Subject: Six-axis collaborative arm for light screwdriving

We build small assembly cells and sell them through dealers to workshops that have no robot staff. We need a six-axis collaborative robot arm with a screwdriving tool, about 3,000 a year. It sits in the middle of the market. Cost matters, but so does a dealer's visit.

The arm must carry 5 kg, tool included, at 850 mm from its base axis with the tool pointing down. Each joint should reach at least 150°/s and turn 300° either way, as far as the links allow. The tool must return to within 0.2 mm. Supply is 48 V, 325 W at most. With bench mounting and tool it should weigh no more than 25 kg, so that two people can lift it easily.

People work beside it indoors, so it must meet ISO 10218-1 and stop on contact. If power fails, every joint must hold its load and give no more than 1.5°. Protection is IP54, with the arm's own wiring inside. A dealer must be able to change a joint with hand tools, without opening its gear.

Our benches take four M8 bolts from below on a 160 mm square, and the mounting may cover 210 × 210 mm. Some customers have pedestals with four M8 holes on a 132 mm circle, which the arm must also fit. The tool face is ISO 9409-1-50-4-M6.

The tool carries our 30 V screwdriver: 0.6 kg, 1.2 N m, with a 32 mm neck under a 35 mm shoulder. It drives M2.5 and M3 pan-head screws, held by the customer's vacuum line. An operator should be able to lift the screwdriver out without tools. If the bit lands on a screw standing 5 mm proud, nothing may break.

**Design reasoning**

**What the shoulder has to lift**

The link lengths come first. I take 425 mm from shoulder to elbow, 392.25 mm to wrist 1 and 94.65 mm between wrist axes. Stretched out with the tool pointing down, the tool axis lies √(911.9² + 109.15²) = 918 mm from the base axis. That leaves 68 mm over the 850 mm asked, so the arm need not work dead straight.

The payload asks 5 × 9.81 × 0.912 = 45 N m of the shoulder. The links add about 55 N m by estimate, so it holds about 100 N m. The elbow sees about 42 N m. With the load at the tool face, wrist 1 carries it on a lever of √(94.65² + 82.3²) = 125 mm, which is 6.2 N m, or under 8 N m with its own parts. The base carries no weight in torque, but must swing all of it.

**Two joint sizes, not one or three**

Motors in the base with belts up the arm would make the links light. A dealer would then have to re-tension belts to change a joint. I put a complete drive in each joint.

One large size throughout fails. Its gear and motor weigh 1.4 kg more than the small ones, so three large wrists add 4.2 kg at over 0.8 m. That is more than 30 N m extra on the shoulder, which takes it beyond its gear's 108 N m average rating. The small size, with 28 N m peak, cannot lift the arm at all. A middle size would suit the elbow, but would need another set of casting and moulding tools. So base, shoulder and elbow are Ø116 modules, and the wrists are Ø75.

**Gear and motor**

A planetary gear with 5 arcminutes of play would let the tool wander 0.00145 × 918 = 1.3 mm. I choose strain wave units with built-in crossed roller bearings, which carry the arm's tilting moment; that rating is to be confirmed with the supplier. At 101:1, 180°/s means 3,030 rpm.

With 70 % gear efficiency, the large motor gives 108 / (101 × 0.7) = 1.53 N m for the average rating and 2.12 N m for 150 N m peak. It is rated 1.6 and 2.4 N m. The small one gives 0.16 N m for 11 N m and 0.40 N m for 28 N m, against 0.2 and 0.42 N m. The closest margin, 5 %, rests on the assumed efficiency, which must be measured, with the gear cold too.

The frameless stator is bonded into the housing. A hollow C45 shaft turns the gear's cam, and a 7075 hub on its tail carries rotor, brake wheel and motor encoder disc. A tube from the output runs back through the shaft. It carries the wires and an absolute disc of 18 bits, whose step is 2π × 918 / 262,144 = 0.022 mm at the tool.

**Holding the arm when the power goes**

A dry friction brake for 1.5 N m, with two faces at 18 mm radius, needs 1.5 / (2 × 0.4 × 0.018) = 104 N of spring, and a magnet to pull against it. A pin that rises into a star wheel needs a solenoid of only 1.5 N. The price is play: three arms give at most 120° / 101 = 1.2° at the joint, if one stands over the pin when the power fails.

A rigid catch would break the gear, so the wheel slips between oiled bronze washers. In the large joint 395 N at 15.2 mm on two faces slips at 1.2 to 1.8 N m for a friction of 0.10 to 0.15. With gear friction that is 170 to 260 N m at the joint. This is above the load, but its upper end is only 8 % below the roughly 284 N m that the gear should bear for a moment, and rests on assumed friction. The spread is wide, so each module's slip torque is tested, and the disc spring must be made softer if the gear's limit isn't kept.

**Links and castings**

The upper arm is a 6061 tube, Ø82 with a 2.9 mm wall. At the thinned ends, lock holes aside, 150 N m gives 150,000 / 12,040 = 12.5 MPa. The holes' edges see about three times that, 38 MPa, against a fatigue strength of some 95 MPa, so stiffness sets the diameter. A Ø60 tube with the same wall would bend 2.7 times as much. The forearm tube is Ø75. Both are turned, anodised and bonded to their end pieces, with lock screws as backup.

Each housing is needed 9,000 times a year in either size, which pays for A380 die casting with 1.2° draft. Bearing, gear, stator and port seats are then machined. The elbow bend and foot, at 3,000 each, are gravity cast in A356. Lids are moulded polypropylene. Flanges are turned, brake wheels and encoder plates stamped.

**Seams that open from outside**

Bolts reached from inside would mean taking the gear out. Instead, the bolts are started in the port and their heads pass through keyholes in the output flange. A twist of 10° (13° on the wrists) brings the shanks into the slots, and a spanner tightens them through the gap. One dog-point screw fixes the angle. A slit PTFE ring under a stretched rubber band closes the gap, and a foam gasket seals each lid.

**Power and data along the arm**

Slip rings would add wear and length. The joints turn a limited amount, so a 48 V pair and a twisted RS-485 pair pass through the centre tubes and simply twist. Each joint has its own round drive board under the lid, with separate plugs for power and data. The wrists' thinner wires sit behind a 3 A fuse. Contact is sensed from motor current; torque sensors would add parts to every joint.

Full speed is π × 0.918 = 2.9 m/s at the tool, too fast to meet a person. Beside people the controller holds the arm to 0.25 m/s until measured contact forces allow more, at some cost in cycle time.

Near ±160° of the elbow the wrist meets the upper arm, and would crush a hand. The controller therefore stops the elbow at ±145°. That leaves 392.25 × sin 35° − 41 − 61 = 123 mm between wrist 2 and the upper tube, and a hand needs about 100 mm. Nearer the elbow, or with wrist 3 or the tool turned inward, there is less room, and the contact stop must protect the hand.

**Carrying the screwdriver beside the wrist**

Screwdriver and nozzle together are about 355 mm long. Hung in line under the flange, they would put the screw that far from the tool face. Beside the wrist, 187 mm off axis, the nozzle ends only 163.5 mm below that face. The bracket is milled 6061: an arm 10 mm thick and an upright 7.9 mm thick, located by dowels.

The screwdriver rides on a size 12 miniature rail. Its spring gives 2.8 N/mm × 7.5 mm = 21 N, and with the weight of the carriage it yields at about 30 N. It gives way by 6.5 mm, where the force is about 47 N. At wrist 1 that is at most 47 × 0.282 = 13 N m for an instant, under the 28 N m peak. A slit ring with a toggle latch holds the neck.

The nozzle is not on that slide, so it has a stroke of its own: 8 mm for the drive and 5 mm for a proud screw, 13 mm in all. With 8 mm alone it would bottom on its holder. Past 10 mm its stem shuts off the vacuum, but by then the drive is over.

The nozzle has a pocket for each head size. At 0.25 bar, the Ø4.4 throat holds an M2.5 screw with 0.025 × 15.2 = 0.38 N; the vacuum left after leakage is an estimate.

The tool's cable, signal lead and hose run outside, in one long loop for base and shoulder and one for each later joint, so the screwdriver can be changed without opening the arm.

**Building and servicing**

Each module is built on the bench: rear bearing, seal and stator, then gear and shaft, brake and rotor, output, encoders and board. Its brake is tested there. The arm goes together from the foot upward, with wires fed through at mid-travel, then lids, tool and calibration. To change a joint, the dealer takes off lids and rings, cuts the cable ties, unplugs the wires and opens the seams.

**Check against the brief**

- Payload and reach: 5 kg at 918 mm is not yet shown. The shoulder's 100 N m is only 7 % under its gear's average rating of 108 N m, and 55 N m of it is estimated, so the links' share must be worked out from their masses; the gear bearings' tilting moment is still to be confirmed. The tool's 1.6 kg counts within the 5 kg; on top of it, the shoulder would need about 114 N m, over its average rating. The load's centre must also stay within about 190 mm of wrist 1's axis.
- Speed: 180°/s by gearing, but missed when raising full load at full reach. There 325 × 0.7 / 100 = 2.3 rad/s, or 130°/s at best. Beside people the cap of 0.25 m/s leaves 16°/s at full reach, until contact forces are measured.
- Turning: met by the bare joints and wires, ±360°, which only the controller limits. Missed by 15° at the elbow, which meets the arm near ±160° but is stopped at ±145° to spare a hand. Missed at wrist 3 with the tool on: the upright leaves it about 250° in all. With the arm folded, wrist 1 can also swing the tool into the shoulder, which the controller must prevent. At the ends of travel the outside lines bend to about 12 mm radius, so whole turns are for setting up only. That leaves 300° in work open with the tool on: the loops must be redrawn to the bend radius that cables and hose allow.
- Return within 0.2 mm: to be tested.
- Supply: 48 V is met; the 325 W ceiling rests on the controller and is to be tested. The planned 7 A and 15 A peak would take 336 and 720 W, so it must hold the draw to 325 / 48 = 6.77 A, peaks included.
- Mass: met, 21.7 kg with plate and tool, against 25 kg.
- Sag on power loss: missed by the sum. The play is up to 1.2° a joint, or 19 mm at full reach, but the wheel may slip further as it catches the falling arm. The shoulder's 100 N m, caught by only 170 N m after that play, gives 1.2 × 170 / (170 − 100) = 2.9°.
- ISO 10218-1 and contact stop: to be tested, with the contact forces measured before release. Gear friction blurs the current signal; if it hides a contact, the joints need torque sensors after all. The controller's safety functions must also be proven to the level that the standard asks.
- IP54: to be tested. The arm's own wiring is inside: met.
- Joint change with hand tools: met in layout; the time is to be tested.
- Mounting: met. The plate is 190 × 190.5 mm, within the 210 × 210 mm, with M8 threads on a 160 mm square, and the foot fits the 132 mm circle.
- Tool face: met, with four M6 threads on a 50 mm circle, a 63 mm spigot, a 31.5 mm recess and a 6 mm pin hole.
- Screwdriver removal: the latch opens by hand; the remaining grip is to be tested.
- Proud screw: to be tested. The slide gives the bit 6.5 mm against 5 mm, but the nozzle is not on the slide. It has its own 8 + 5 = 13 mm for the drive and the proud screw together.
- M2.5 and M3 screws: both heads have a pocket; the vacuum's hold is to be tested.
- Cost: not costed; pieces, tooling and assembly must be priced before release.

**To be done next**

Neither point is settled in the model that follows. Both hold up its release.

1. Let a relay on each drive board short the motor's windings when the supply fails, so that the arm sinks slowly onto the pin. Work out from their resistance whether the slip stays under 1.5 − 1.2 = 0.3°, and whether a short at full speed, on top of the slipping wheel, stays below the gear's 284 N m.
2. Ask the buyer whether 130°/s will do at full load and reach, as 150°/s takes at least 100 × 2.62 / 0.7 = 374 W, and whether ±145° will do at the elbow and 250° at wrist 3.

design.py (build123d, millimetres) builds the pieces and their assembly, and ends with product, the parts list, where each made piece names the folder of its shop programs. Its other words: bodies: what moves as one, the first standing still; joins: how the copies of a body hold; joints: a tree, each at 0 in the pose drawn; stops: copies that meet at the end of a range; couples: gears, screws, belts and cables; followers: pushed along until they touch; springs: their two ends; order: each copy with the way it comes from, and how far; show: about six seconds of the product at work; stands: false if it is held, hung or bolted down; mounted: what a wall, door or bench holds; yearly: how many are made in a year; spec: the ratings, loads, sizes and flows of such a product; drives: what moves each axis; tools: tool points with their payload; harnesses: wires and cables with their ends, holds and runs, cut to length; tolerances: datums, sizes and fits that matter, by piece. Part 1 of 4:

FILE: design.py
import math
from collections import defaultdict
from functools import cache
from types import SimpleNamespace

from build123d import *


# Axes
SHOULDER_HEIGHT = 89.2
SHOULDER_OFFSET = 135.85
UPPER_ARM = 425
FOREARM = 392.25
WRIST_OFFSET = 109.15
WRIST_PITCH = 94.65
TOOL_FACE = 82.3
RATIO = 101
GEAR_YIELD = 0.7  # of a greased strain wave gear with its seal and bearings
TRAVEL = 360
SPEED = 180

ANGLES = {"base": 10, "shoulder": -85, "elbow": -131, "wrist 1": -54, "wrist 2": 90, "wrist 3": 10}

# Fits and casting
INCH = 25.4
PRESS = 0.03
SLIP = 0.04
SNUG = 0.02
PILOT_PLAY = 0.1
BOND = 0.06
SEAT = 0.01  # a bearing's rings on their seats
BREAK = 0.4
DRAFT_ANGLE = 1.2
DRAFT = math.tan(math.radians(DRAFT_ANGLE))
STOCK = 0.6
GRAVITY_STOCK = 1.2
CAST_WALL = 3

# Metric screws: pitch, clearance hole, socket head, key, hexagon, hexagon height
METRIC = {m: SimpleNamespace(pitch=p, clear=c, head=h, key=k, flats=f, high=t) for m, p, c, h, k, f, t in (
    (2, 0.4, 2.4, 3.8, 1.5, 4, 1.4), (3, 0.5, 3.4, 5.5, 2.5, 5.5, 2), (4, 0.7, 4.5, 7, 3, 7, 2.8),
    (5, 0.8, 5.5, 8.5, 4, 8, 3.5), (6, 1, 6.6, 10, 5, 10, 4), (8, 1.25, 8.5, 13, 6, 13, 5.3))}
BUTTON_HEADS = ("Small gear screw", "Earth screw")  # low, to clear the seam bolts' spanner and the base's flange

# The two joint sizes. A joint's origin is where its axis (+z, to the lid) crosses its port's (+x).
LARGE = SimpleNamespace(
    name="Large", d=116, wall=3.2, port=67, face=67 - SHOULDER_OFFSET, rim=38.5, top=62, tilt=8, shoulder=15,
    band=5.5, pale=2.5, lid_posts=(25, 15, 15, 25), post_r=49, posts=(54, 126, 234, 306), pads=(),
    m=4, bolts=12, bolt_circle=100, bolt=12, washer=0.8, pilot=89, flange=3, web=5.5, keyhole=9, slot=4.8, twist=10,  # seam
    align=150, align_m=5, align_screw=16, dog=(3.5, 2.5),  # alignment screw: angle on the port, thread
    gear=25, gear_d=110, race=-56.5, seat=-31.5, brim=3.3, race_d=88, teeth_d=63.5, ring_d=85, ring=-66.5,  # gear
    gear_screws=10, gear_start=18, gear_circle=102, gear_screw=35, ring_circle=77, ring_screw=20, o_ring=(90, 1.5), output_o_ring=(66, 1.3),
    bearing="6805", journal=25, bearing_d=37, bearing_w=7, inner_ring=28.8, bearing_z=-24, seal=(30, 40, 7),
    shaft_bore=21, cam_bore=28, cam_d=45.2, cam_w=9, keyed=False, cam_m=3, cam_circle=36, cam_screw=10, collar=43, collar_w=5,
    tube_d=19.05, tube_bore=15.75, tube_seat=18, boss=44,
    stator_d=85, stator_bore=63, rotor_bore=51, stack=(-20, 3), winding=5.5, wheel_r=44, brake_r=47.5, brake=90,
    wheel_ring=42, wheel_arm=(9.5, 3.2, 11), pin=(5, 17.5, 12), pin_name="Large brake pin",  # arm: root, tip, fillet; pin: bore, stem, head
    hub_collar=44, slip_d=42, preload_washer=(0.5, 4, 1.7, 155), preload_bore=31,  # wave washer: thick, waves, free height, newtons
    board_r=53, motor_leads=270, heads=(205, 155), guide=180, per_amp=0.135, rated=108, peak=150)
SMALL = SimpleNamespace(
    name="Small", d=75, wall=2.8, port=WRIST_PITCH - 47.5, face=-47.5, rim=26.5, top=56, tilt=0, shoulder=13,
    band=4.7, pale=2.5, lid_posts=(12, 12, 12), post_r=29.5, posts=(60, 180, 300), pads=(125, 235),
    m=3, bolts=8, bolt_circle=62, bolt=8, washer=0.5, pilot=54, flange=2.5, web=4.5, keyhole=6.8, slot=3.2, twist=13,  # seam
    align=-45, align_m=4, align_screw=12, dog=(2.5, 2),  # length and point
    gear=14, gear_d=70, race=-38.5, seat=-22, brim=2.5, race_d=53, teeth_d=35.6, ring_d=50, ring=-45.5,  # gear
    gear_screws=9, gear_start=20, gear_circle=64, gear_screw=22, ring_circle=44, ring_screw=16, o_ring=(54, 1.5), output_o_ring=(37, 0.8),
    bearing="6803", journal=17, bearing_d=26, bearing_w=5, inner_ring=19.9, bearing_z=-17.5, seal=(22, 28, 4),
    shaft_bore=14, cam_bore=18.5, cam_d=25.1, cam_w=6.5, keyed=True, collar=24, collar_w=2.5,
    tube_d=12.7, tube_bore=10.2, tube_seat=12, boss=0,
    stator_d=50, stator_bore=35, rotor_bore=26, stack=(-10, 4), winding=4, wheel_r=25.5, brake_r=28.6, brake=100,
    wheel_ring=37, wheel_arm=(5, 2.5, 4), pin=(4, 13.5, 10), pin_name="Brake pin",
    hub_collar=35, slip_d=35, slip_washer=(0.5, 3, 2.1, 65), preload_washer=(0.3, 4, 1.5, 65), preload_bore=21,
    board_r=33.3, motor_leads=262, heads=(217, 143), guide=300, per_amp=0.09, rated=11, peak=28)
# Radius and angle of the drive boards' plugs: supply and bus by the tube (J1, J2) and by the port (J3, J4), motor, solenoid, two encoders, and the fused supply of the wrists
LARGE.plugs = {"J1": (39, 27), "J2": (18, 115), "J3": (18, 325), "J4": (32, 4), "J5": (26, 270), "J6": (33, 90), "J7": (20, 205), "J8": (20, 155), "J9": (23, 85)}
SMALL.plugs = {"J1": (16, 180), "J2": (15, 62), "J3": (18, 15), "J4": (19, 344), "J5": (21.6, 262), "J6": (16, 104), "J7": (21.5, 217), "J8": (21.5, 143)}
SIZES = {s.name: s for s in (LARGE, SMALL)}

# Seams and their rings
PILOT_L = 7
PILOT_DEPTH = PILOT_L + 0.5
ALIGN_Z = 4.2  # from the seam to its alignment screw
DOG_PLAY = (0.1, 0.5)  # across and under its point
LIP = 1
RING_GAP = 0.1
BAND_T = 1.2
SKIRT_T = 0.9
BAND_LAP = 1.2
BAND_GRIP = 2  # stretch of a flat ring, on its diameter
RING_SLIT = 0.4
RING_SCARF = 25  # the slit's angle to the rim
RING_PLAY = 0.3  # between slide ring and housing

# Lids
SLANT = 21
LID_WALL = 2.2
LID_BEAD = 1.5
LID_SKIRT = 2.8
LID_PLAY = 0.25  # between skirt and housing
LID_BEAD_H = 1.6
LID_FLOOR = 2.4
LID_POCKET = 6.4
LID_CURVE = ((0, 0), (0.05, 0.25), (0.12, 0.5), (0.22, 0.72), (0.4, 0.88), (0.68, 0.965), (1, 1))  # shares of the shoulder and the height
GASKET_T = 3  # closed-cell foam, self-adhesive on one face, squeezed by a third
GASKET_W = 3.2
GASKET_SET = 2.15
GASKET_LEAN = GASKET_T * math.tan(math.radians(SLANT)) / 2  # keeps its square-cut edge inside the barrel on the slanted rim

# Motor, brake, encoders and board: the same heights in both sizes
O_RING_GROOVE = (1.4, 0.75)  # wide and deep, in cords
AIR_GAP = 0.6
WINDING_RIM = 2.5
STATOR_LEDGE = 1.3
PRELOAD_ROOM = 0.9
KNURL = (3, 10)  # from the rear bearing
SEAL_LEAD = (2.5, 2.5)  # the shaft's cone for the lip seal, ISO 6194-1: on the diameter, long
CAM_KEY = (2, 2, 6)  # DIN 6885 A: wide, high, long
CAM_KEYWAYS = (1.2, 1)  # deep in shaft and cam
WHEEL_SEAT = 30
WHEEL_PLAY = 0.1
WHEEL_Z = 10.2
WHEEL_T = 1.21
THRUST_T = 0.61
WASHER_ROOM = 1
DISC_SPRING = (30.4, 0.7, 1.72, 395)  # bore, thick, free height, newtons
SPRING_BITE = 0.15  # a spring washer is drawn so far into each face that it presses on
WASHER_Z = WHEEL_Z - THRUST_T - WASHER_ROOM
CLIP_Z = WHEEL_Z + WHEEL_T + THRUST_T
KEYWAY = INCH / 8
WHEEL_TEETH = 3
WHEEL_TIP_R = 1
WIRE_GUARD = (2.4, 15)  # thick, top
GUARD_ARC = 60  # of the large guard, round the brake wheel
CLIP_T = 1.5
CLIP_GROOVE = (28.6, 1.6)
PIN_Z = 6.7
PIN_RIB = PIN_Z - 0.4
PIN_HEAD = 2.5
PIN_PLAY = 0.15
PIN_SPRING = (3.6, 0.25, 5.5)  # outside, wire, fitted length
PIN_STROKE = 3
SOLENOID = (10, 14)
SOLENOID_NOSE = 5
PLUNGER_CORE = (4, 10)
DISC = (40, 28, 1.5)
MOTOR_DISC_Z = 15
OUTPUT_DISC_Z = 25.8
HEAD = (8, 10, 3)
HEAD_R = 19.5
HEAD_EAR = 1.7
HEAD_SCREWS = ((21.5, 7.5), (21.5, -7.5))
PLATE_Z = 20
PLATE_T = 2.28
PLATE_R = 26.5
TUBE_END = 27.6
TUBE_GRIP = 6
TUBE_PRESS = 0.05
HUB_WALL = 4.5
HUB_SCREW = (2, 5)
HUB_SCREW_Z = 24.3
PLATE_ARM = 8.2
HEAT_BLOCK = (42, 5 / 16 * INCH)
HEAT_SCREWS = ((-13, 0), (13, 0))
GAP_PAD = 1.5
POST_SPOT = 8
POST_THREAD = 6.5
BOARD_POST = 10
BOARD_Z = PLATE_Z + PLATE_T + BOARD_POST
BOARD_T = 1.6
BOARD_TOP = BOARD_Z + BOARD_T
GUIDE = (14.6, 12, 17.5)  # seat, bore, collar
GUIDE_POST = 6
GUIDE_HOOK = (7.6, 6)  # radius of the post's back, height under the hook
SHUT_OFF = 3.5  # lean of the faces on which the mould's halves meet
LINK_NOTCH = 12
TIE_POST = (6, 7, 2.5)  # across, high, peg

# Foot and bench plate
BENCH_PLATE = (190, 7.5 * INCH, 0.75 * INCH)
BENCH_TURN = 35
BENCH_HOLES = 160
BENCH_EDGE = 0.5
FOOT_D = 149
FOOT_H = SHOULDER_HEIGHT + LARGE.face
FOOT_EDGE = 5
FOOT_ROOT = 8
FOOT_COVE = 8
FOOT_CIRCLE = 132
FOOT_SPOT = (14.5, 5.5)
FOOT_DOWELS = ((10, 60), (10, -60))
FOOT_SLOT = 1  # play of the second dowel toward the first
DOWEL_DEPTH = 6.5
DOWEL_SEAT = 15
GLAND = SimpleNamespace(d=16, pitch=1.5, thread=6, flats=18, corners=20, hexagon=5, high=21, cable=(5, 9))
GLAND_BOSS = (12, 28)
GLAND_NOTCH = (36, 3 / 16 * INCH)  # takes a socket spanner
GLAND_X = 61
GLAND_Z = 10.5  # the hexagon turns clear of the mounting face
BASE_CABLE = 8
GLAND_GRIP = GLAND_X + 7
JACKET_END = GLAND_X - GLAND.thread - 6
EARTH = (22, 28, 8.5)  # top of the earth screw's boss
EARTH_THREAD = 5.5
EARTH_RING = 0.8

# Arm
UPPER_TUBE = (82, 76.2, 77)  # outside, bore, bore at the ends
TUBE_FLANGE_T = 5
TUBE_FLANGE_STEP = 3
TUBE_FLANGE_BLENDS = (2, 2.5)  # its rounded rim, and the cove at the root of the tube
TUBE_LAP = 22
SPIGOT_WALL = 4.5
UPPER_TUBE_FROM = LARGE.port + TUBE_FLANGE_T + TUBE_FLANGE_STEP
UPPER_TUBE_L = UPPER_ARM - 2 * UPPER_TUBE_FROM
FORE_TUBE = (75, 69.85, 70.5)
FORE_OFFSET = SHOULDER_OFFSET + WRIST_PITCH - WRIST_OFFSET
BEND_FACE = FORE_OFFSET + LARGE.face
BEND_END = 63
BEND_COLLAR = 2
BEND_MOUTH = 80  # its machined shoulder shows round the tube
BEND_WALL = 4
BEND_BORE = FORE_TUBE[2] - 2 * BEND_WALL - 1
BEND_RING = 13
ADAPTER_L = 9.5
ADAPTER_LIP = 1.5
ADAPTER_GAP = 4.6  # for the spanner
ADAPTER_BAND = 6.5  # wider than the other rings, to cover the gap that a standard spanner needs
ADAPTER_BORE = 46
FORE_TUBE_L = FOREARM - SMALL.port - ADAPTER_L - BEND_END
LOCK_HOLE = 4.1
LOCK_SCREW = 6  # from the tube's end

# Tool flange, ISO 9409-1-50-4-M6
TOOL_SPIGOT = (63, 6.5)
TOOL_RECESS = (31.5, 6.2)
TOOL_CIRCLE = 50
TOOL_THREAD = 8
TOOL_PIN = 6
TOOL_SINK = 6.8
TOOL_L = TOOL_FACE + SMALL.face
TOOL_FLOOR = TOOL_RECESS[1] + 3
TOOL_WELL = 38
TOOL_LEDGE = 14
TOOL_BOARD_D = 52
TOOL_BOARD_SCREWS = ((0, 22), (0, -22))
TOOL_TIE = (-5, 0)
TOOL_TIE_POST = (TOOL_TIE[0], 4.7)
TOOL_ALIGN = 270
TOOL_PINS = (("AI2", "white"), ("AI3", "brown"), ("DI1", "green"), ("DI0", "yellow"), ("+24V", "grey"), ("DO1", "pink"), ("DO0", "blue"), ("GND", "red"))
SOCKET_TURN = 90
SOCKET_Z = 22.5
SOCKET_TAIL = 8
SOCKET_FLAT = (34.5, 14)

# Screwdriving tool: from the tool face, +x toward the screwdriver
DRIVER_X = 187
DRIVER_Z = 10  # the screwdriver's own heights count from here
DRIVER_NECK = 32
DRIVER_SHOULDER = 35  # rests on the clamp, and so sets the bit's height
DRIVER_BODY_TOP = 125
DRIVER_TOP = 182
DRIVER_TURN = 55
SIGNAL_OUTLET = (17.3, 190)  # radius and angle, beside the cap
SPINDLE = (12, -72, -38)  # diameter, from, to
BIT_D = 3  # cross recess no. 1
BIT_SPRING = (8.5, 1.1, 20)
BIT_SEAT = -62
BIT_FLOAT = 5
BIT_RECESS = 5
ARM = (132, 1.5 * INCH, 10)
ARM_HUB = 70
ARM_PILOT = 3
ARM_SCREWS = (-11.5, 11.5)  # on both sides of the rail
ARM_SLOT = 1  # radial play of the tool face's pin
ARM_PILOT_D = TOOL_RECESS[0] - 0.01  # h6
SCREW_PAIR = (-10, 10)
DOWEL_PAIR = (-4, 4)
BRACKET_DOWEL = (4, 12)
DOWEL_PROUD = 5.5
END_THREAD = 9.5
UPRIGHT_W = 3 * INCH
UPRIGHT_T = 5 / 16 * INCH
UPRIGHT_Z = (-116, 88)
UPRIGHT_ROWS = (-27, 27)
UPRIGHT_ROW = (*range(-104, -10, 14), 38)
UPRIGHT_TIE = (-18, 81, 10)  # y, z, and between the two holes that the cable tie goes through
FRONT = ARM[0] + UPRIGHT_T
# Miniature profile rail and carriage, size 12
RAIL = SimpleNamespace(long=170, wide=12, high=8, waist=10, pitch=25, holes=7, hole=3.5, head=6, sink=4.5)
CARRIAGE = SimpleNamespace(long=34.7, block=21.7, wide=27, high=13, gap=3, holes=(20, 15), thread=3.5)
RAIL_Z = -14  # its middle
RAIL_GROOVE = 0.8
REGISTER_PLAY = 0.05  # of the rail in its groove
RAIL_X = FRONT - RAIL_GROOVE
CARRIAGE_X = RAIL_X + CARRIAGE.high
CARRIAGE_Z = 39
SADDLE = (1.25 * INCH, 3 / 8 * INCH)  # the carriage plate: wide, thick
SADDLE_TOP = 57
SADDLE_RECESS = 1
SADDLE_PLAY = 0.15  # of the carriage in that recess
SADDLE_SINK = (6, 3.5)  # counterbores
STOP = (21, 0.75 * INCH, 3 / 8 * INCH)
STOP_Z = UPRIGHT_Z[1] - STOP[2] / 2
STOP_SCREWS = (-5, 5)
SLIDE_POST = 15
SLIDE_SCREW = (4, 16, 5, 7, 3)  # shoulder and its length, length of the M3 thread, head and its height
SLIDE_STROKE = SLIDE_SCREW[1] - STOP[2]
SLIDE_SPRING = (9, 1, SLIDE_POST + SLIDE_STROKE)
CLAMP_X = CARRIAGE_X - SADDLE_RECESS + SADDLE[1]
SLIDE_X = (CARRIAGE_X + CLAMP_X) / 2
CLAMP_Z = (25 - 9 / 8 * INCH, 25)
CLAMP_MIDDLE = sum(CLAMP_Z) / 2
CLAMP_W = 1.75 * INCH
CLAMP_END = DRIVER_X + 24
CLAMP_SLIT = INCH / 8
CLAMP_Y = -2.5  # its middle: the wall behind the bore is thin, and bends
CLAMP_SIDE = CLAMP_Y - CLAMP_W / 2
PINCH = (-20.5, 35)  # y and length of the screw across the slit
# Toggle clamp: from the clamp's side under the pivot, +x toward the catch, +z outward. Shut, the bail lies 1 mm past the pivot.
TOGGLE_X = 179
TOGGLE = SimpleNamespace(sheet=1.5, wide=28, foot=(-18, 6), catch=(12, 30), pivot=(0, 10), rivet=4, trunnion=(-12, 9), trunnion_d=7,
                         hook=22, wire=3, legs=5.25, play=0.3, take_up=0.05, grip=24, opens=80)  # the bail's nuts close the take-up, and set the pull
TOGGLE_SCREWS = [(x, y) for x in (-14, -2, 18, 26) for y in (-11, 11)]
TOGGLE_THREAD = 5.5
HOLDER_T = 8
HOLDER_W = 19
HOLDER_ROOT = (14, 30, 5)  # long, wide, fillet
HOLDER_Z = UPRIGHT_Z[0] + HOLDER_T / 2
HOLDER_BOSS = 14
GUIDE_L = 19  # of the nozzle, through the boss
NOZZLE_Z = HOLDER_Z - GUIDE_L / 2
NOZZLE_BORE = 10
NOZZLE_STROKE = 8 + 5  # the drive, and a screw that stands proud
NOZZLE_SPRING = (14, 0.7, 21)
NOZZLE_L = 42
NOZZLE_WAIST = (8.8, 2, 9)  # diameter, from, to; open to the hose over the first 10 mm of the stroke
NOZZLE_PORT = (2.5, 7)
NOZZLE_POCKETS = ((5.7, 1.7), (5.1, 3.1))  # diameter and depth for the heads of ISO 7045 M3 and M2.5
NOZZLE_THROAT = 4.4
NOZZLE_GUIDE = BIT_D + 0.2
TOOL_CABLE = 4
SIGNAL_CABLE = 3
TOOL_HOSE = 4
PUSH_IN = SimpleNamespace(thread=4, flats=8, hexagon=3, neck=6, knee=7, bend=45, d=8, high=13, mouth=15, bore=2.5)  # the hose's M5 elbow
TIE_EYE = 8.6
TIE_MOUNT = (13, 4.5)  # square, high
# Straps: along their tube, the angle of the eye round it, and the eye's swivel
STRAPS = {"Upper": (203, -90, -20), "Forearm": (135, -100, 45), "Wrist": (285, -30, -22)}


# ---------------------------------------------------------------- common features

def polar(r, angle):
    return r * math.cos(math.radians(angle)), r * math.sin(math.radians(angle))


def circle_of(d, count, start=None):
    """Evenly spaced places; without a start they straddle the x axis."""
    return [polar(d / 2, (180 / count if start is None else start) + 360 * k / count) for k in range(count)]


def broken(profile):
    """A closed profile of (diameter, z) or (diameter, z, chamfer) as (radius, z), with its chamfers cut."""
    corners, points = [Vector(p[0] / 2, p[1]) for p in profile], []
    for k, (p, here) in enumerate(zip(profile, corners)):
        sides = (corners[k - 1], corners[(k + 1) % len(corners)])
        points += [here + (side - here).normalized() * p[2] for side in sides] if len(p) > 2 else [here]
    return [(p.X, p.Y) for p in points]


def turned(profile, blends=()):
    """Blends round square corners of the profile: (diameter, z, radius)."""
    with BuildPart() as piece:
        with BuildSketch(Plane.XZ) as section:
            with BuildLine():
                Polyline(*broken(profile), close=True)
            make_face()
            for d, z, radius in blends:
                fillet(section.vertices().sort_by_distance((d / 2, z))[0], radius)
        revolve(axis=Axis.Z)
    return piece.part


def ring(outside, bore, low, high):
    return turned([(bore, low), (outside, low), (outside, high), (bore, high)])


def taper(d, tip, root):
    """A drafted round that grows from its tip to its root."""
    return turned([(0, tip), (d, tip), (d + 2 * DRAFT * abs(root - tip), root), (0, root)])


def drill_depth(m, thread):
    return thread + 2 * METRIC[m].pitch


def blind(d, depth, mouth=2, point=140):
    """A drilled hole that goes down from z = 0 and ends in the drill's point."""
    return turned([(0, mouth), (d, mouth), (d, -depth), (0, -depth - d / 2 / math.tan(math.radians(point / 2)))])


def tapped(m, thread):
    core, depth = m - METRIC[m].pitch, drill_depth(m, thread)
    return turned([(0, 1), (m, 1), (m, -thread), (core, -thread), (core, -depth), (0, -depth - core / 2 * math.tan(math.radians(20)))])


def slanted(z, angle=SLANT):
    return Plane((0, 0, z)).rotated((0, -angle, 0))


def above(z):
    """Everything over the slanted plane of a lid's rim."""
    with BuildPart() as room:
        with Locations(slanted(z)):
            Box(400, 400, 200, align=UP)
    return room.part


UP = (Align.CENTER, Align.CENTER, Align.MIN)
ALONG_X = Rot(0, 90, 0)
OVER = Rot(180, 0, 0)


# ---------------------------------------------------------------- housings

def band_z(s):
    """From and to of the black ring."""
    low = s.face + LIP + RING_GAP + s.pale
    return low, low + s.band


def nose_z(s):
    return band_z(s)[1] - BAND_LAP


def band_seat(s):
    return s.d - 2 * BAND_T


def bolt_places(s):
    return circle_of(s.bolt_circle, s.bolts)


def bolt_thread(s):
    return s.bolt - s.washer - s.flange + 2 * METRIC[s.m].pitch


def gear_places(s):
    return circle_of(s.gear_circle, s.gear_screws, s.gear_start)


def ring_places(s):
    return circle_of(s.ring_circle, s.bolts)


def gear_thread(s):
    return s.gear_screw - (s.seat - s.race) + 1


def neck(s):
    """The port's neck: it leaves the port as a round and flows into the barrel, most widely on the diagonals."""
    r, rows, count = s.d / 2, 8, 48

    def point(turn, t):
        across, up = math.cos(turn), math.sin(turn)
        port = Vector(s.port + STOCK, r * across, r * up)
        crease = Vector(r * math.hypot(up, 0.15 * across), r * across, r * up)
        root = Vector(*polar(r - 0.5, 90 * across), (r + 3) * up)
        return port * (1 - t) ** 2 + crease * 2 * t * (1 - t) + root * t ** 2

    turns = [math.tau * (k + 5) / count for k in range(count)]
    loops = [Wire(Edge.make_spline([point(a, j / rows) for a in turns], periodic=True, parameters=list(range(count + 1)))) for j in range(rows + 1)]
    skin = Shell.make_loft(loops).faces() + Shell.make_loft([loops[-1], Vertex(-r / 2, 0, 0)], ruled=True).faces()
    return Solid(Shell([Face(loops[0]), *skin])).fix()


@cache
def housing_skin(name):
    s = SIZES[name]
    with BuildPart() as skin:
        with Locations((0, 0, nose_z(s) - STOCK)):
            Cylinder(s.d / 2, 1.5 * s.d, align=UP, rotation=(0, 0, 170))
        add(neck(s))
        add(above(s.rim), mode=Mode.SUBTRACT)
    return skin.part


def lobed_core(s, depth):
    """The room behind a port face at z = 0, between the bosses of its bolts and its alignment screw"""
    with BuildPart() as core:
        add(taper(s.d - 2 * (CAST_WALL + DRAFT * depth), -depth, 3 * STOCK), rotation=(0, 0, 180 / s.bolts))
        with BuildSketch(Plane.XY.offset(-depth - 1)):
            for m, count, start in ((s.m, s.bolts, 180 / s.bolts), (s.align_m, 1, s.align)):
                with PolarLocations(s.d / 2, count, start):
                    SlotOverall(s.d - s.pilot + 2 * (STOCK + DRAFT * depth), m + 3.4 + 2 * DRAFT * depth)
        extrude(amount=depth + 3, taper=DRAFT_ANGLE, mode=Mode.SUBTRACT)
    return core.part


def lid_room(s):
    """The drafted bore under the lid, down to the bulkhead"""
    floor, high = s.seat + s.m + 1, s.rim + s.d / 2 * math.tan(math.radians(SLANT))
    return taper(s.d - 2 * (s.wall + DRAFT * (high - floor)) + 0.6, floor, high + 5)


def housing_fittings(s):
    """What stands on the bulkhead: bearing boss, stator sleeve, ribs over the gear's screws, posts"""
    root, sleeve = s.seat + 1, s.stator_d + 2 * CAST_WALL

    def rib(angle, wide, top):
        with BuildPart() as web:
            with BuildSketch(Plane.YZ.rotated((0, 0, angle)).offset(s.stator_d / 2)):
                with Locations((0, root)):
                    Trapezoid(wide + 2 * DRAFT * (top - root), top - root, 90 - DRAFT_ANGLE, align=UP[1:])
            extrude(amount=(s.d - s.stator_d) / 2 - 1.5)
        return web.part

    with BuildPart() as fittings:
        add(taper(sleeve, s.stack[1], root))
        for k in range(s.gear_screws):
            angle = s.gear_start + 360 * k // s.gear_screws
            tall = {s.brake: (s.pin[0] + 4, PIN_RIB), **dict.fromkeys(s.posts, (7.3, s.stack[1]))}
            add(rib(angle, *tall.get(angle, (2 * s.m, rib_top(s)))))
        with Locations(*[polar(s.post_r, a) for a in s.posts]):
            add(taper(6.4, PLATE_Z + STOCK, s.stack[1] - 1))
        spread, guard_r = 2 * DRAFT * (WIRE_GUARD[1] - root), s.wheel_r + 2
        with BuildSketch(Plane.XY.offset(root)):  # keeps the link's wires off the brake wheel
            if s is LARGE:  # its wires have slack, so the guard spans the port's whole window
                SlotArc(Edge.make_circle(guard_r, start_angle=-GUARD_ARC / 2, end_angle=GUARD_ARC / 2), WIRE_GUARD[0] + spread)
            else:
                with Locations((guard_r, 0)):
                    RectangleRounded(WIRE_GUARD[0] + spread, s.d / 5 + spread, 0.8 + spread / 2)
        extrude(amount=WIRE_GUARD[1] - root, taper=DRAFT_ANGLE)
        ledge, bore = s.stator_d - 2 * STATOR_LEDGE, s.stator_d - STOCK
        step, top = s.stack[0] + STOCK, PIN_Z + 1
        add(turned([(0, root), (ledge - 2 * DRAFT * (step - root), root), (ledge, step), (bore - 2 * DRAFT * (top - step), step), (bore, top), (0, top)]), mode=Mode.SUBTRACT)
        add(taper(s.seal[1] + 5.5, boss_top(s), root))
    return fittings.part


def rib_top(s):
    return s.seat + gear_thread(s) + 4


def boss_top(s):
    return s.bearing_z + s.bearing_w + 1.5


def gear_room(s):
    """The gear's side as cast"""
    steps = ((s.gear_d, nose_z(s) - 2 * STOCK, s.seat - STOCK), (s.bearing_d, s.seat - STOCK, s.bearing_z + s.bearing_w - STOCK),
             (s.bearing_d - 2.4, s.bearing_z + s.bearing_w - STOCK, boss_top(s)))
    wall = [p for d, low, high in steps for p in ((d - STOCK, low), (d - STOCK - 2 * DRAFT * (high - low), high))]
    return turned([(0, wall[0][1]), *wall, (0, wall[-1][1])])


def port_room(s):
    """The port's hollow, which opens into the lid's room above the gear: the way of the wires"""
    with BuildPart() as room:
        with Locations(Pos(s.port, 0, 0) * ALONG_X):
            add(lobed_core(s, s.port - 0.225 * s.d))
        add(ring(s.d + 0.6, 0, -s.d, rib_top(s) + 1), rotation=(0, 0, 180), mode=Mode.SUBTRACT)
        add(ring(s.d + 0.6, 0, s.pilot / 2 - 2, s.d), rotation=(0, 0, 180), mode=Mode.SUBTRACT)
        with BuildSketch(Plane.XY.offset(-s.d)):
            Circle(s.d / 2 + 0.3)
            Rectangle(2 * s.d, 0.4 * s.d, mode=Mode.SUBTRACT)
        extrude(amount=2 * s.d, mode=Mode.SUBTRACT)
        add(lid_room(s), rotation=(0, 0, 180), mode=Mode.SUBTRACT)
    return room.part


@cache
def housing_casting(name):
    s = SIZES[name]
    with BuildPart() as casting:
        add(housing_skin(name))
        add(port_room(s), mode=Mode.SUBTRACT)
        add(lid_room(s), rotation=(0, 0, 180), mode=Mode.SUBTRACT)
        add(housing_fittings(s))
        add(gear_room(s), mode=Mode.SUBTRACT)
    return casting.part


def gear_seats(s):
    """Diameter, mouth and floor of the bores for gear, lip seal and bearing"""
    seal = s.seat + s.seal[2]
    return (s.gear_d, nose_z(s), s.seat), (s.seal[1], s.seat, seal), (s.bearing_d - SEAT, seal, s.bearing_z + s.bearing_w)


def lead_in(d, mouth, floor, past=2):
    """A bore with a chamfered mouth."""
    way = math.copysign(1, floor - mouth)
    return turned([(0, mouth - way * past), (d + 2 * BREAK, mouth - way * past), (d + 2 * BREAK, mouth), (d, mouth + way * BREAK), (d, floor), (0, floor)])


def radial(r, angle, z):
    """A place on a round whose z points outward."""
    return Rot(0, 0, angle) * Pos(r, 0, z) * ALONG_X


def alignment_thread(s, angle, face=0):
    return radial(0, angle, face - ALIGN_Z) * ring(s.align_m, 0, s.pilot / 2 - 2, s.d / 2 + 4)


def dog_hole(s, angle, face=0):
    """Takes the alignment screw's point in a pilot"""
    return radial(s.pilot / 2, angle, face - ALIGN_Z) * blind(s.dog[0] + DOG_PLAY[0], s.dog[1] + DOG_PLAY[1], point=118)


def spring_seat(s):
    return PIN_Z - s.pin[1]


def pin_floor(s):
    return spring_seat(s) - PIN_SPRING[2]


def port_cuts(s):
    """A port's machined face at z = 0, with its pilot bore and threads."""
    with BuildPart() as cuts:
        Cylinder(s.d / 2 + 2, 3, align=UP)
        add(lead_in(s.pilot, 0, -PILOT_DEPTH))
        with Locations(*bolt_places(s)):
            add(tapped(s.m, bolt_thread(s)))
        add(alignment_thread(s, s.align))
    return cuts.part


def housing(s):
    with BuildPart() as piece:
        add(housing_casting(s.name))
        add(turned([(0, nose_z(s) - 2), (s.d + 4, nose_z(s) - 2), (s.d + 4, band_z(s)[1]), (band_seat(s), band_z(s)[1]), (band_seat(s), nose_z(s)), (0, nose_z(s))]), mode=Mode.SUBTRACT)
        for seat in gear_seats(s):
            add(lead_in(*seat, past=STOCK + 0.1), mode=Mode.SUBTRACT)
        with Locations(*[Pos(x, y, s.seat) * OVER for x, y in gear_places(s)]):
            add(tapped(s.m, gear_thread(s)), mode=Mode.SUBTRACT)
        add(ring(s.stator_d + BOND, s.stator_bore, s.stack[0], PIN_Z + 2), mode=Mode.SUBTRACT)  # the boss stays, as the rear bearing's shoulder
        with Locations(*[(*polar(s.post_r, a), PLATE_Z) for a in s.posts]):
            Cylinder(POST_SPOT / 2, 2 * STOCK, align=UP, mode=Mode.SUBTRACT)
            add(tapped(3, POST_THREAD), mode=Mode.SUBTRACT)
        with Locations((*polar(s.brake_r, s.brake), PIN_RIB)):
            add(blind(s.pin[0], PIN_RIB - pin_floor(s), point=118), mode=Mode.SUBTRACT)
        with Locations(Pos(s.port, 0, 0) * ALONG_X):
            add(port_cuts(s), mode=Mode.SUBTRACT)
    return piece.part


# ---------------------------------------------------------------- lids and seam rings

def lid_seat(s):
    return s.rim + GASKET_SET


def lid_screws(s):
    """x, y and the height of each screw's standoff."""
    return [(*polar(s.post_r, a), BOARD_TOP + post) for a, post in zip(s.posts, s.lid_posts)]


def crown(s, radius, low, top):
    """Sections that turn from the rim's slant to the crown's tilt."""
    with BuildPart() as dome:
        for inward, upward in LID_CURVE:
            lean = math.atan(math.tan(math.radians(SLANT)) * (1 - upward) + math.tan(math.radians(s.tilt)) * upward)
            r = radius - s.shoulder * inward
            with BuildSketch(slanted(low + (top - low) * upward, math.degrees(lean))):
                Ellipse(r / math.cos(lean), r)
        loft()
    return dome.part


def scallops(s, wide, floor):
    """The recesses of the lid's screws, which run out through its shoulder."""
    with BuildPart() as recesses:
        for angle, (x, y, z) in zip(s.posts, lid_screws(s)):
            with BuildSketch(Plane.XY.offset(z + floor)):
                SlotCenterPoint(polar(s.post_r + 6, angle), (x, y), wide)
            extrude(amount=20, taper=-DRAFT_ANGLE)
    return recesses.part


def lid_skin(s):
    seat, r = lid_seat(s), s.d / 2
    with BuildPart() as skin:
        add(taper(s.d + 2 * LID_BEAD - 2 * DRAFT * 0.2 * s.d, seat + 0.3 * s.d, seat - 0.3 * s.d))
        add(above(seat - LID_SKIRT), mode=Mode.INTERSECT)
        add(above(seat + LID_BEAD_H), mode=Mode.SUBTRACT)
        fillet(skin.faces().filter_by(GeomType.PLANE).sort_by(Axis.Z)[-1].edges(), 0.8)
        add(crown(s, r + 0.1, seat + LID_BEAD_H - 0.3, s.top))
        for angle in s.pads:
            with BuildSketch(Plane.XZ.rotated((0, 0, angle - 11))):
                Polygon((r - 1.5, seat - 12), (r + 0.6, seat - 12), (r - 0.5, s.top - 15), (r - 6, s.top - 12), align=None)
            add(revolve(axis=Axis.Z, revolution_arc=22, mode=Mode.PRIVATE) & above(seat + 1))
        add(scallops(s, LID_POCKET, LID_FLOOR), mode=Mode.SUBTRACT)
    return skin.part


def lid_hollow(s):
    seat, r = lid_seat(s), s.d / 2 + LID_PLAY
    with BuildPart() as room:
        Cylinder(r, s.d, align=UP)
        add(above(seat - LID_SKIRT - 1), mode=Mode.INTERSECT)
        add(above(seat), mode=Mode.SUBTRACT)
        for rise in (-0.5, 1.5):  # the skirt's lead-in, which takes it over the gasket
            mouth = r + BREAK * (1 - rise)
            with BuildSketch(slanted(seat - LID_SKIRT + rise)):
                Ellipse(mouth / math.cos(math.radians(SLANT)), mouth)
        loft()
        add(crown(s, s.d / 2 - LID_WALL, seat - 0.2, s.top - LID_WALL))
        with Locations(*lid_screws(s)):
            add(taper(LID_POCKET, 0, -8))
        add(scallops(s, LID_POCKET + 3.4, 0), mode=Mode.SUBTRACT)
    return room.part


def lid(s):
    with BuildPart() as piece:
        add(lid_skin(s))
        add(lid_hollow(s), mode=Mode.SUBTRACT)
        with Locations(*lid_screws(s)):
            Cylinder(METRIC[3].clear / 2, 3 * LID_FLOOR, mode=Mode.SUBTRACT)
    return piece.part


def gasket(s):
    """Kiss-cut on a stiff carrier, which keeps it round. On the bench a sleeve over the barrel centres it, and it is stuck to the cleaned rim in plain view"""
    long, r = s.d / 2 / math.cos(math.radians(SLANT)) - GASKET_LEAN, s.d / 2
    with BuildPart() as piece:
        with BuildSketch():
            Ellipse(long, r)
            Ellipse(long - GASKET_W, r - GASKET_W, mode=Mode.SUBTRACT)
        extrude(amount=GASKET_T)
    return piece.part


def flat_ring(s, wide):
    """Stretched by 2 to 3 %, it lies between the shoulders of housing and slide ring and presses the slide ring on the flange."""
    return ring(s.d, band_seat(s) - BAND_GRIP, 0, wide)


def make_adapter_ring():
    return flat_ring(SMALL, ADAPTER_BAND)


def flange_rim(s):
    return band_seat(s) - 2 * SKIRT_T


def slide_ring_profile(s):
    low, bore, step, high = s.face + LIP + RING_GAP, flange_rim(s), band_z(s)[0], nose_z(s) - RING_PLAY
    return [(bore, low), (s.d, low), (s.d, step), (band_seat(s), step), (band_seat(s), high), (bore, high)]


def scarf_place(s):
    return polar(s.d / 2, 90 - RING_SCARF)


def slide_ring(s):
    with BuildPart() as piece:
        add(turned(slide_ring_profile(s)))
        with Locations((0, scarf_place(s)[1])):  # it opens to go round the seam, and its ends lap over each other
            Box(s.d, RING_SLIT, 2 * s.d, align=(Align.MIN, Align.CENTER, Align.CENTER), mode=Mode.SUBTRACT)
    return piece.part


# ---------------------------------------------------------------- output, shaft and brake

def preload_z(s):
    return s.ring - s.bearing_w - PRELOAD_ROOM


def tube_start(s):
    return preload_z(s) - TUBE_GRIP


def output_flange_profile(s):
    end, floor, front, collar, nose = s.face - PILOT_L, preload_z(s), tube_start(s), s.face + s.flange + 2, s.tube_seat + 6
    boss = [(nose, floor - 3), (s.boss - 3, floor - 3), (s.boss, end)] if s.boss else [(nose, end)]
    return [(s.tube_seat, front), (nose, front, 1), *boss, (s.pilot - PILOT_PLAY, end, BREAK), (s.pilot - PILOT_PLAY, s.face),
            (s.d - 0.4, s.face), (s.d - 0.4, s.face + LIP), (flange_rim(s), s.face + LIP), (flange_rim(s), s.face + s.flange, 0.3),
            (s.pilot, s.face + s.flange), (s.pilot, collar, BREAK), (s.ring_d, collar, BREAK), (s.ring_d, s.ring),
            (s.bearing_d + SLIP / 2, s.ring, BREAK), (s.bearing_d + SLIP / 2, floor), (s.tube_seat, floor)]


def sunk_head(s):
    return METRIC[s.m].head + 0.5


def keyholes(s):
    """Bolt heads pass the round ends; a twist brings the shanks to the ends of the slots."""
    r = s.bolt_circle / 2
    with BuildSketch() as one:
        SlotArc(Edge.make_circle(r, start_angle=0, end_angle=s.twist), s.slot)
        with Locations(polar(r, s.twist)):
            Circle(s.keyhole / 2)
    with BuildSketch() as pattern:
        with PolarLocations(0, s.bolts, 180 / s.bolts):
            add(one.sketch)
    return pattern.sketch


def output_flange(s):
    """Its recess centres it on the gear's rigid ring, and is turned in one chucking with the seats of bearing and tube."""
    with BuildPart() as piece:
        add(turned(output_flange_profile(s)))
        with BuildSketch(Plane.XY.offset(tube_start(s))):
            add(keyholes(s))
            with Locations(*ring_places(s)):
                Circle(METRIC[s.m].clear / 2)
        extrude(amount=25, mode=Mode.SUBTRACT)
        with BuildSketch(Plane.XY.offset(s.ring - s.web)):
            with Locations(*ring_places(s)):
                Circle(sunk_head(s) / 2)
        extrude(amount=-PILOT_L, mode=Mode.SUBTRACT)
        add(dog_hole(s, 0, s.face), mode=Mode.SUBTRACT)
    return piece.part


def centre_tube_profile(s):
    """Pressed into the output flange; its tail runs in the encoder plate's bush."""
    low, seat, tail = tube_start(s), s.tube_seat + TUBE_PRESS, s.tube_seat - SNUG
    return [(s.tube_bore, low, BREAK), (seat, low, 0.3), (seat, low + TUBE_GRIP), (s.tube_d, low + TUBE_GRIP), (s.tube_d, PLATE_Z - 2),
            (tail, PLATE_Z - 2), (tail, TUBE_END, 0.3), (s.tube_bore, TUBE_END)]


def cam_z(s):
    return s.ring + 0.5, s.ring + 0.5 + s.cam_w


def journal_end(s):
    """Under a keyed cam the shaft's step stands back, so that the front bearing holds the cam against the collar."""
    return s.ring + 0.1 * s.keyed


def key_place(s):
    """The middle of the floor of the shaft's keyway."""
    return radial(s.cam_bore / 2 - CAM_KEYWAYS[0], 0, sum(cam_z(s)) / 2)


def hub_bore(s):
    return s.journal - 0.5


def seal_land(s):
    """From the shaft's collar to the rear bearing: the cone opens the seal's lip as the shaft goes in."""
    return [(s.seal[0], cam_z(s)[1] + s.collar_w), (s.seal[0], s.bearing_z - SEAL_LEAD[1]), (s.seal[0] - SEAL_LEAD[0], s.bearing_z)]


def motor_shaft_profile(s):
    """Journals and the hardened land of the lip seal, with its lead-in, are ground; a straight knurl on the tail drives the hub."""
    low, collar, back, high = s.ring - s.bearing_w, cam_z(s)[1], s.bearing_z + s.bearing_w - 0.3, s.stack[1]
    journal, cam, tail = s.journal + SEAT, s.cam_bore - SLIP / 2, hub_bore(s) + PRESS
    return [(s.shaft_bore, low), (journal, low, BREAK), (journal, journal_end(s)), (cam, journal_end(s), 0.2), (cam, collar), (s.collar, collar, 0.3),
            (s.collar, collar + s.collar_w, 0.3), *seal_land(s), (journal, s.bearing_z),
            (journal, back - 0.8), (tail, back), (tail, high, BREAK), (s.shaft_bore, high)]


def motor_shaft(s):
    with BuildPart() as piece:
        add(turned(motor_shaft_profile(s)))
        if s.keyed:
            with BuildSketch(Plane(key_place(s))):
                SlotOverall(CAM_KEY[2], CAM_KEY[0])
            extrude(amount=CAM_KEY[1], mode=Mode.SUBTRACT)
        else:
            with Locations(*[(x, y, cam_z(s)[1]) for x, y in circle_of(s.cam_circle, 4)]):
                Cylinder(s.cam_m / 2, s.collar_w, align=UP, mode=Mode.SUBTRACT)
    return piece.part


def rotor_hub_profile(s):
    low, drum, top = s.bearing_z + s.bearing_w, boss_top(s) + 1, MOTOR_DISC_Z + DISC[2]
    nose, rotor, wheel, groove = s.inner_ring - 0.3, s.rotor_bore - BOND, WHEEL_SEAT - WHEEL_PLAY, CLIP_Z + CLIP_T
    stop = [(s.rotor_bore + 2.5, s.stack[1]), (s.rotor_bore + 2.5, s.stack[1] + 2, BREAK), (s.hub_collar, s.stack[1] + 2)] if s.rotor_bore > s.hub_collar else [(s.hub_collar, s.stack[1], 1.5)]
    return [(hub_bore(s), low, BREAK), (nose, low), (nose, drum), (rotor, drum, BREAK), (rotor, s.stack[1]), *stop, (s.hub_collar, WASHER_Z), (wheel, WASHER_Z),
            (wheel, groove - CLIP_GROOVE[1]), (CLIP_GROOVE[0], groove - CLIP_GROOVE[1]), (CLIP_GROOVE[0], groove), (wheel, groove),
            (wheel, MOTOR_DISC_Z, 0.3), (DISC[1] - BOND, MOTOR_DISC_Z), (DISC[1] - BOND, top, 0.3), (hub_bore(s), top, BREAK)]


def rotor_hub(s):
    with BuildPart() as piece:
        add(turned(rotor_hub_profile(s)))
        with Locations((WHEEL_SEAT / 2, 0, WASHER_Z)):  # keyway of the thrust washers
            Cylinder(KEYWAY / 2, PLATE_Z - WASHER_Z, align=UP, mode=Mode.SUBTRACT)
    return piece.part


def thrust_washer(s):
    """One on each side of the brake wheel. Its tab turns it with the hub, so that only its face rubs, oiled, at a friction of 0.10 to 0.15."""
    with BuildPart() as piece:
        with BuildSketch() as flat:
            Circle(s.slip_d / 2)
            Circle((WHEEL_SEAT + WHEEL_PLAY) / 2, mode=Mode.SUBTRACT)
            with Locations((WHEEL_SEAT / 2, 0)):
                Circle(KEYWAY / 2 - WHEEL_PLAY)
            fillet([v for v in flat.vertices() if abs(v.Y) > 1], 0.2)
        extrude(amount=THRUST_T)
    return piece.part


def brake_wheel(s):
    """Three tapered arms, which spring along their whole length.
    Stopped dead from 3030 rpm with the clutch dragging, its 0.31 J (small: 0.07) put up to 1300 N (800) on the pin,
    and 1290 MPa (1250) on steel that yields at 1600."""
    (root, tip, blend), r = s.wheel_arm, s.wheel_ring / 2
    with BuildPart() as piece:
        with BuildSketch() as star:
            Circle(r)
            with PolarLocations(0, WHEEL_TEETH):
                Polygon((r - 3, -root / 2), (s.wheel_r, -tip / 2), (s.wheel_r, tip / 2), (r - 3, root / 2), align=None)
            fillet([v for v in star.vertices() if math.hypot(v.X, v.Y) < r + 0.1], blend)
            fillet([v for v in star.vertices() if math.hypot(v.X, v.Y) > s.wheel_r], WHEEL_TIP_R)
            Circle((WHEEL_SEAT + WHEEL_PLAY) / 2, mode=Mode.SUBTRACT)
        extrude(amount=WHEEL_T)
    return piece.part


def brake_pin_profile(s):
    """That blow bends its stem with 520 MPa (small: 640) of the 1250 that it bears, and presses the mouth of its reamed bore with 112 MPa (138) of 160."""
    bore, long, head = s.pin
    return [(0, -long), (bore - PIN_PLAY, -long, 0.15), (bore - PIN_PLAY, 0, 0.3), (head, 0), (head, PIN_HEAD, 0.3), (0, PIN_HEAD)]


def make_brake_pin():
    return turned(brake_pin_profile(SMALL))


def make_large_brake_pin():
    return turned(brake_pin_profile(LARGE))


def coil(outside, wire, length):
    return ring(outside, outside - 2 * wire, 0, length)


def make_brake_spring():
    return coil(*PIN_SPRING)


# ---------------------------------------------------------------- encoders and boards

def head_screws(angle):
    return [tuple(Vector(p).rotate(Axis.Z, angle))[:2] for p in HEAD_SCREWS]


def bridge_y():
    """The large board's transistors stand in a row between two posts, over the heat block."""
    return polar(LARGE.post_r, LARGE.posts[-1])[1]


def heat_screws():
    return [(x, y + bridge_y()) for x, y in HEAT_SCREWS]


def encoder_plate_outline(s):
    with BuildSketch() as outline:
        Circle(PLATE_R)
        for reach, angle, wide in [(s.post_r, a, PLATE_ARM) for a in s.posts] + [(s.brake_r, s.brake, SOLENOID[0])]:
            with Locations(polar(reach / 2, angle)):
                SlotCenterToCenter(reach, wide, rotation=angle)
        if s is LARGE:  # carries the heat block
            ends = [polar(s.post_r, a) for a in s.posts[-2:]]
            Polygon((0, 0), *ends, align=None)
            SlotCenterPoint((0, bridge_y()), ends[1], PLATE_ARM)
        fillet([v for v in outline.vertices() if abs(math.hypot(v.X, v.Y) - PLATE_R) < 0.01 and abs(v.Y) > 0.01], 2)
    return outline.sketch


def encoder_plate(s):
    with BuildPart() as piece:
        with BuildSketch():
            add(encoder_plate_outline(s))
            Circle(s.tube_seat / 2 + 1, mode=Mode.SUBTRACT)
            with Locations(*[polar(s.post_r, a) for a in s.posts]):
                Circle(METRIC[3].clear / 2, mode=Mode.SUBTRACT)
            with Locations(polar(s.brake_r, s.brake)):
                Circle(SOLENOID_NOSE / 2, mode=Mode.SUBTRACT)
            with Locations(*[p for a in s.heads for p in head_screws(a)]):
                Circle(1, mode=Mode.SUBTRACT)
            if s is LARGE:
                with Locations(*heat_screws()):
                    Circle(METRIC[3].clear / 2, mode=Mode.SUBTRACT)
        extrude(amount=PLATE_T)
    return piece.part


def make_heat_block():
    """Leads the 3 W of the large board's transistors through a gap pad, the plate and its posts to the housing, at 10 K a watt."""
    long, side = HEAT_BLOCK
    with BuildPart() as piece:
        Box(long, side, side, align=UP)
        with Locations(*HEAT_SCREWS):
            Hole(1.5)
    return piece.part


def encoder_hub_profile(s):
    low, back, top, neck_d, seat = PLATE_Z + PLATE_T + 0.4, OUTPUT_DISC_Z + DISC[2], TUBE_END + 1.4, s.tube_seat + 2 * HUB_WALL, DISC[1] - BOND / 2
    return [(s.tube_seat, low, 0.3), (neck_d, low), (neck_d, OUTPUT_DISC_Z), (seat, OUTPUT_DISC_Z, 0.2), (seat, back),
            (DISC[1] + 3, back), (DISC[1] + 3, top, BREAK), (s.tube_bore, top, 0.8), (s.tube_bore, TUBE_END), (s.tube_seat, TUBE_END)]


def encoder_hub(s):
    """A set screw holds it, so that it comes off for service. Its disc tells the motor's turn; the motor's disc gives the fine angle."""
    with BuildPart() as piece:
        add(turned(encoder_hub_profile(s)))
        with Locations(radial(0, 0, HUB_SCREW_Z)):
            Cylinder(HUB_SCREW[0] / 2, DISC[1], align=UP, mode=Mode.SUBTRACT)
    return piece.part


def board_passes(s):
    """Radius, angle and width of the ways for the link's, the motor's and the encoders' wires, and for the solenoid."""
    return [(s.board_r - 3, 0, LINK_NOTCH), (s.board_r - 3, s.motor_leads, 8), *[(PLATE_R + 4, a, 8) for a in s.heads], (s.brake_r, s.brake, SOLENOID[0] + 2)]


def tie_post_place(s):
    return s.board_r - 4, LINK_NOTCH / 2 + 2.7

def drive_board(s):
    with BuildPart() as piece:
        with BuildSketch():
            Circle(s.board_r)
            Circle(GUIDE[0] / 2, mode=Mode.SUBTRACT)
            for r, angle, wide in board_passes(s):
                if r + wide > s.board_r:
                    with Locations(polar(r + 5, angle)):
                        SlotCenterToCenter(10, wide, rotation=angle, mode=Mode.SUBTRACT)
                else:
                    with Locations(polar(r, angle)):
                        Circle(wide / 2, mode=Mode.SUBTRACT)
            with Locations(*[polar(s.post_r, a) for a in s.posts]):
                Circle(1.6, mode=Mode.SUBTRACT)
            with Locations(tie_post_place(s)):
                Circle(TIE_POST[2] / 2, mode=Mode.SUBTRACT)
        extrude(amount=BOARD_T)
    return piece.part


def hook_room():
    """Under the wire guide's hook, and through its collar for the mould's core."""
    (back, high), low = GUIDE_HOOK, -BOARD_T
    with BuildPart() as room:
        with BuildSketch(Plane.XY.offset(low)):
            with Locations((back, 0)):
                Rectangle(4, 10, align=(Align.MIN, Align.CENTER))
        extrude(amount=high - low, taper=SHUT_OFF)
    return room.part


def make_wire_guide():
    """Lines the board's middle hole; the wires are tied to its post, under a hook."""
    seat, bore, collar = GUIDE
    with BuildPart() as piece:
        add(turned([(bore + 0.2, -BOARD_T - 1, 0.3), (seat - 0.15, -BOARD_T - 1, 0.3), (seat - 0.15, 0), (collar, 0), (collar - 0.1, 1.4), (bore, 1.4)]))
        with BuildSketch(Plane.XY.offset(1.4)):
            with Locations((bore / 2 + 1.7, 0)):
                RectangleRounded(3.2, 4, 1)
        extrude(amount=GUIDE_POST, taper=DRAFT_ANGLE)
        add(hook_room(), mode=Mode.SUBTRACT)
    return piece.part


# ---------------------------------------------------------------- foot and bench plate

def make_bench_plate():
    thick = BENCH_PLATE[2]
    with BuildPart() as piece:
        Box(*BENCH_PLATE, align=UP)
        chamfer(piece.edges().group_by(Axis.Z)[-1], BENCH_EDGE)
        with Locations(*circle_of(FOOT_CIRCLE, 4)):
            Cylinder(4, thick, align=UP, mode=Mode.SUBTRACT)
        with Locations(*[(x, y, thick) for x, y in FOOT_DOWELS]):
            add(blind(8, DOWEL_SEAT), mode=Mode.SUBTRACT)
        with GridLocations(BENCH_HOLES, BENCH_HOLES, 2, 2):  # threads for the bolts from under the bench
            add(tapped(8, 12), rotation=(180, 0, 0), mode=Mode.SUBTRACT)
    return piece.part


def foot_skin():
    top, collar = FOOT_H + GRAVITY_STOCK, LARGE.d + 2 * DRAFT * (FOOT_H - FOOT_ROOT)
    with BuildPart() as skin:
        with BuildSketch(Plane.XZ.rotated((0, 0, 180))) as side:
            Polygon((0, -GRAVITY_STOCK), (FOOT_D / 2, -GRAVITY_STOCK), (FOOT_D / 2 - 0.2, FOOT_EDGE), (collar / 2, FOOT_ROOT), (LARGE.d / 2, top), (0, top), align=None)
            fillet([v for v in side.vertices() if v.Y == FOOT_EDGE], 1.5)
            fillet([v for v in side.vertices() if v.Y == FOOT_ROOT], FOOT_COVE)
        revolve(axis=Axis.Z)
        for x, y in FOOT_DOWELS:  # pointed lugs over the dowel holes
            with BuildSketch(Plane((x, y, 0), x_dir=(x, y, 0), z_dir=(0, 0, 1))) as lug:
                Polygon((-6, -10), (15, 0), (-6, 10), align=None)
                fillet(lug.vertices(), 1.5)
            extrude(amount=FOOT_ROOT + 2, taper=3)
        with BuildSketch():  # boss of the cable gland
            with Locations((GLAND_X - 4, 0)):
                RectangleRounded(*GLAND_BOSS, 2)
        extrude(amount=top, taper=1.5)
    return skin.part


def foot_room():
    with BuildPart() as room:
        with Locations((0, 0, FOOT_H)):
            add(lobed_core(LARGE, FOOT_H - CAST_WALL))
        with Locations(EARTH[:2]):
            add(taper(9, EARTH[2] + STOCK, 0), mode=Mode.SUBTRACT)
    return room.part


def make_foot():
    with BuildPart() as piece:
        add(foot_skin())
        add(foot_room(), mode=Mode.SUBTRACT)
        split(bisect_by=Plane.XY)
        split(bisect_by=Plane.XY.offset(FOOT_H), keep=Keep.BOTTOM)
        with Locations((0, 0, FOOT_H)):
            add(port_cuts(LARGE), mode=Mode.SUBTRACT)
        with Locations(*[(x, y, FOOT_SPOT[1]) for x, y in circle_of(FOOT_CIRCLE, 4)]):
            Cylinder(FOOT_SPOT[0] / 2, FOOT_H, align=UP, mode=Mode.SUBTRACT)
            Hole(METRIC[8].clear / 2)
        with Locations(FOOT_DOWELS[0]):
            add(blind(8, DOWEL_DEPTH), rotation=(180, 0, 0), mode=Mode.SUBTRACT)
        with BuildSketch():  # 8 H7 across
            with Locations(FOOT_DOWELS[1]):
                SlotCenterToCenter(FOOT_SLOT, 8, rotation=90)
        extrude(amount=DOWEL_DEPTH, mode=Mode.SUBTRACT)
        with BuildSketch():
            with Locations((GLAND_X, 0)):
                RectangleRounded(30, *GLAND_NOTCH, align=(Align.MIN, Align.CENTER))
        extrude(amount=FOOT_H, mode=Mode.SUBTRACT)
        with Locations((GLAND_X, 0, GLAND_Z)):
            Cylinder(GLAND.d / 2, 2 * (GLAND.thread + 1 + 2 * GLAND.pitch), rotation=(0, 90, 0), mode=Mode.SUBTRACT)
        with Locations(EARTH):
            Cylinder(FOOT_SPOT[0] / 2, 2 * STOCK, align=UP, mode=Mode.SUBTRACT)
            add(tapped(4, EARTH_THREAD), mode=Mode.SUBTRACT)
    return piece.part


# ---------------------------------------------------------------- upper arm and forearm

def tube_profile(sizes, length):
    outside, bore, seat = sizes
    lap = TUBE_LAP + 1
    return [(seat, 0, BREAK), (outside, 0, 0.3), (outside, length, 0.3), (seat, length, BREAK), (seat, length - lap), (bore, length - lap - 1), (bore, lap + 1), (seat, lap)]


def arm_tube(sizes, length):
    """Two lock screws at each end clock the spigots while their glue sets, and back it up."""
    with BuildPart() as piece:
        add(turned(tube_profile(sizes, length)))
        with Locations((0, 0, LOCK_SCREW), (0, 0, length - LOCK_SCREW)):
            Cylinder(LOCK_HOLE / 2, 2 * sizes[0], rotation=(0, 90, 0), mode=Mode.SUBTRACT)
    return piece.part


def make_upper_tube():
    return arm_tube(UPPER_TUBE, UPPER_TUBE_L)


def tube_flange_profile():
    step, spigot, bore, pilot = TUBE_FLANGE_T + TUBE_FLANGE_STEP, UPPER_TUBE[2] - 2 * BOND, UPPER_TUBE[2] - 2 * SPIGOT_WALL, LARGE.pilot - PILOT_PLAY
    return [(bore, -PILOT_L, 1), (pilot, -PILOT_L, BREAK), (pilot, 0), (LARGE.d, 0, 0.3), (LARGE.d, TUBE_FLANGE_T), (UPPER_TUBE[0], TUBE_FLANGE_T),
            (UPPER_TUBE[0], step, 0.3), (spigot, step), (spigot, step + TUBE_LAP, 1), (bore, step + TUBE_LAP, BREAK)]


def tube_flange_blends():
    return [(d, TUBE_FLANGE_T, radius) for d, radius in zip((LARGE.d, UPPER_TUBE[0]), TUBE_FLANGE_BLENDS)]


def make_tube_flange():
    with BuildPart() as piece:
        add(turned(tube_flange_profile(), tube_flange_blends()))
        with Locations(*bolt_places(LARGE)):
            Hole(METRIC[LARGE.m].clear / 2)
        with Locations((0, 0, UPPER_TUBE_FROM - LARGE.port + LOCK_SCREW)):
            Cylinder(2, LARGE.d, rotation=(0, 90, 0), mode=Mode.SUBTRACT)
        add(dog_hole(LARGE, LARGE.align), mode=Mode.SUBTRACT)
    return piece.part


def bend_loft(wall=0):
    """Round sections that swing a quarter turn from the elbow's seam to the forearm tube."""
    big, small, end = LARGE.d / 2, BEND_MOUTH / 2, BEND_END - BEND_COLLAR
    top = BEND_FACE - BEND_COLLAR
    with BuildPart() as bend:
        for angle in range(0, 91, 15):
            across, down = polar(1, angle)
            back = Vector(end - (end + big) * across, 0, top - (top + small) * down)
            throat = Vector(end - (end - big) * across, 0, top - (top - small) * down)
            side = (throat - back).normalized()
            with BuildSketch(Plane((back + throat) / 2, x_dir=side, z_dir=side.cross(Vector(0, 1, 0)))):
                Circle((throat - back).length / 2 - wall)
        loft()
    return bend.part


def bend_skin(stock=0):
    spigot, collar = FORE_TUBE[2] - 2 * BOND + 2 * stock, BEND_MOUTH
    end = BEND_END + TUBE_LAP + stock
    with BuildPart() as skin:
        add(bend_loft())
        add(ring(LARGE.d, 0, BEND_FACE - BEND_COLLAR, BEND_FACE + stock))
        with Locations(ALONG_X):
            add(turned([(0, BEND_END - BEND_COLLAR), (collar, BEND_END - BEND_COLLAR), (collar, BEND_END + stock), (spigot, BEND_END + stock), (spigot, end, BREAK), (0, end)]))
    return skin.part


def bend_room(prints=5):
    """What the sand core leaves"""
    with BuildPart() as room:
        add(bend_loft(BEND_WALL))
        split(bisect_by=Plane.XY.offset(BEND_FACE - BEND_RING), keep=Keep.BOTTOM)
        split(bisect_by=Plane.YZ.offset(BEND_END - BEND_WALL), keep=Keep.BOTTOM)
        add(ring(LARGE.pilot - 2.4, 0, BEND_FACE - BEND_RING - 1, BEND_FACE + prints))
        with Locations(ALONG_X):
            add(ring(BEND_BORE, 0, BEND_END - 3 * BEND_WALL, BEND_END + TUBE_LAP + prints))
    return room.part
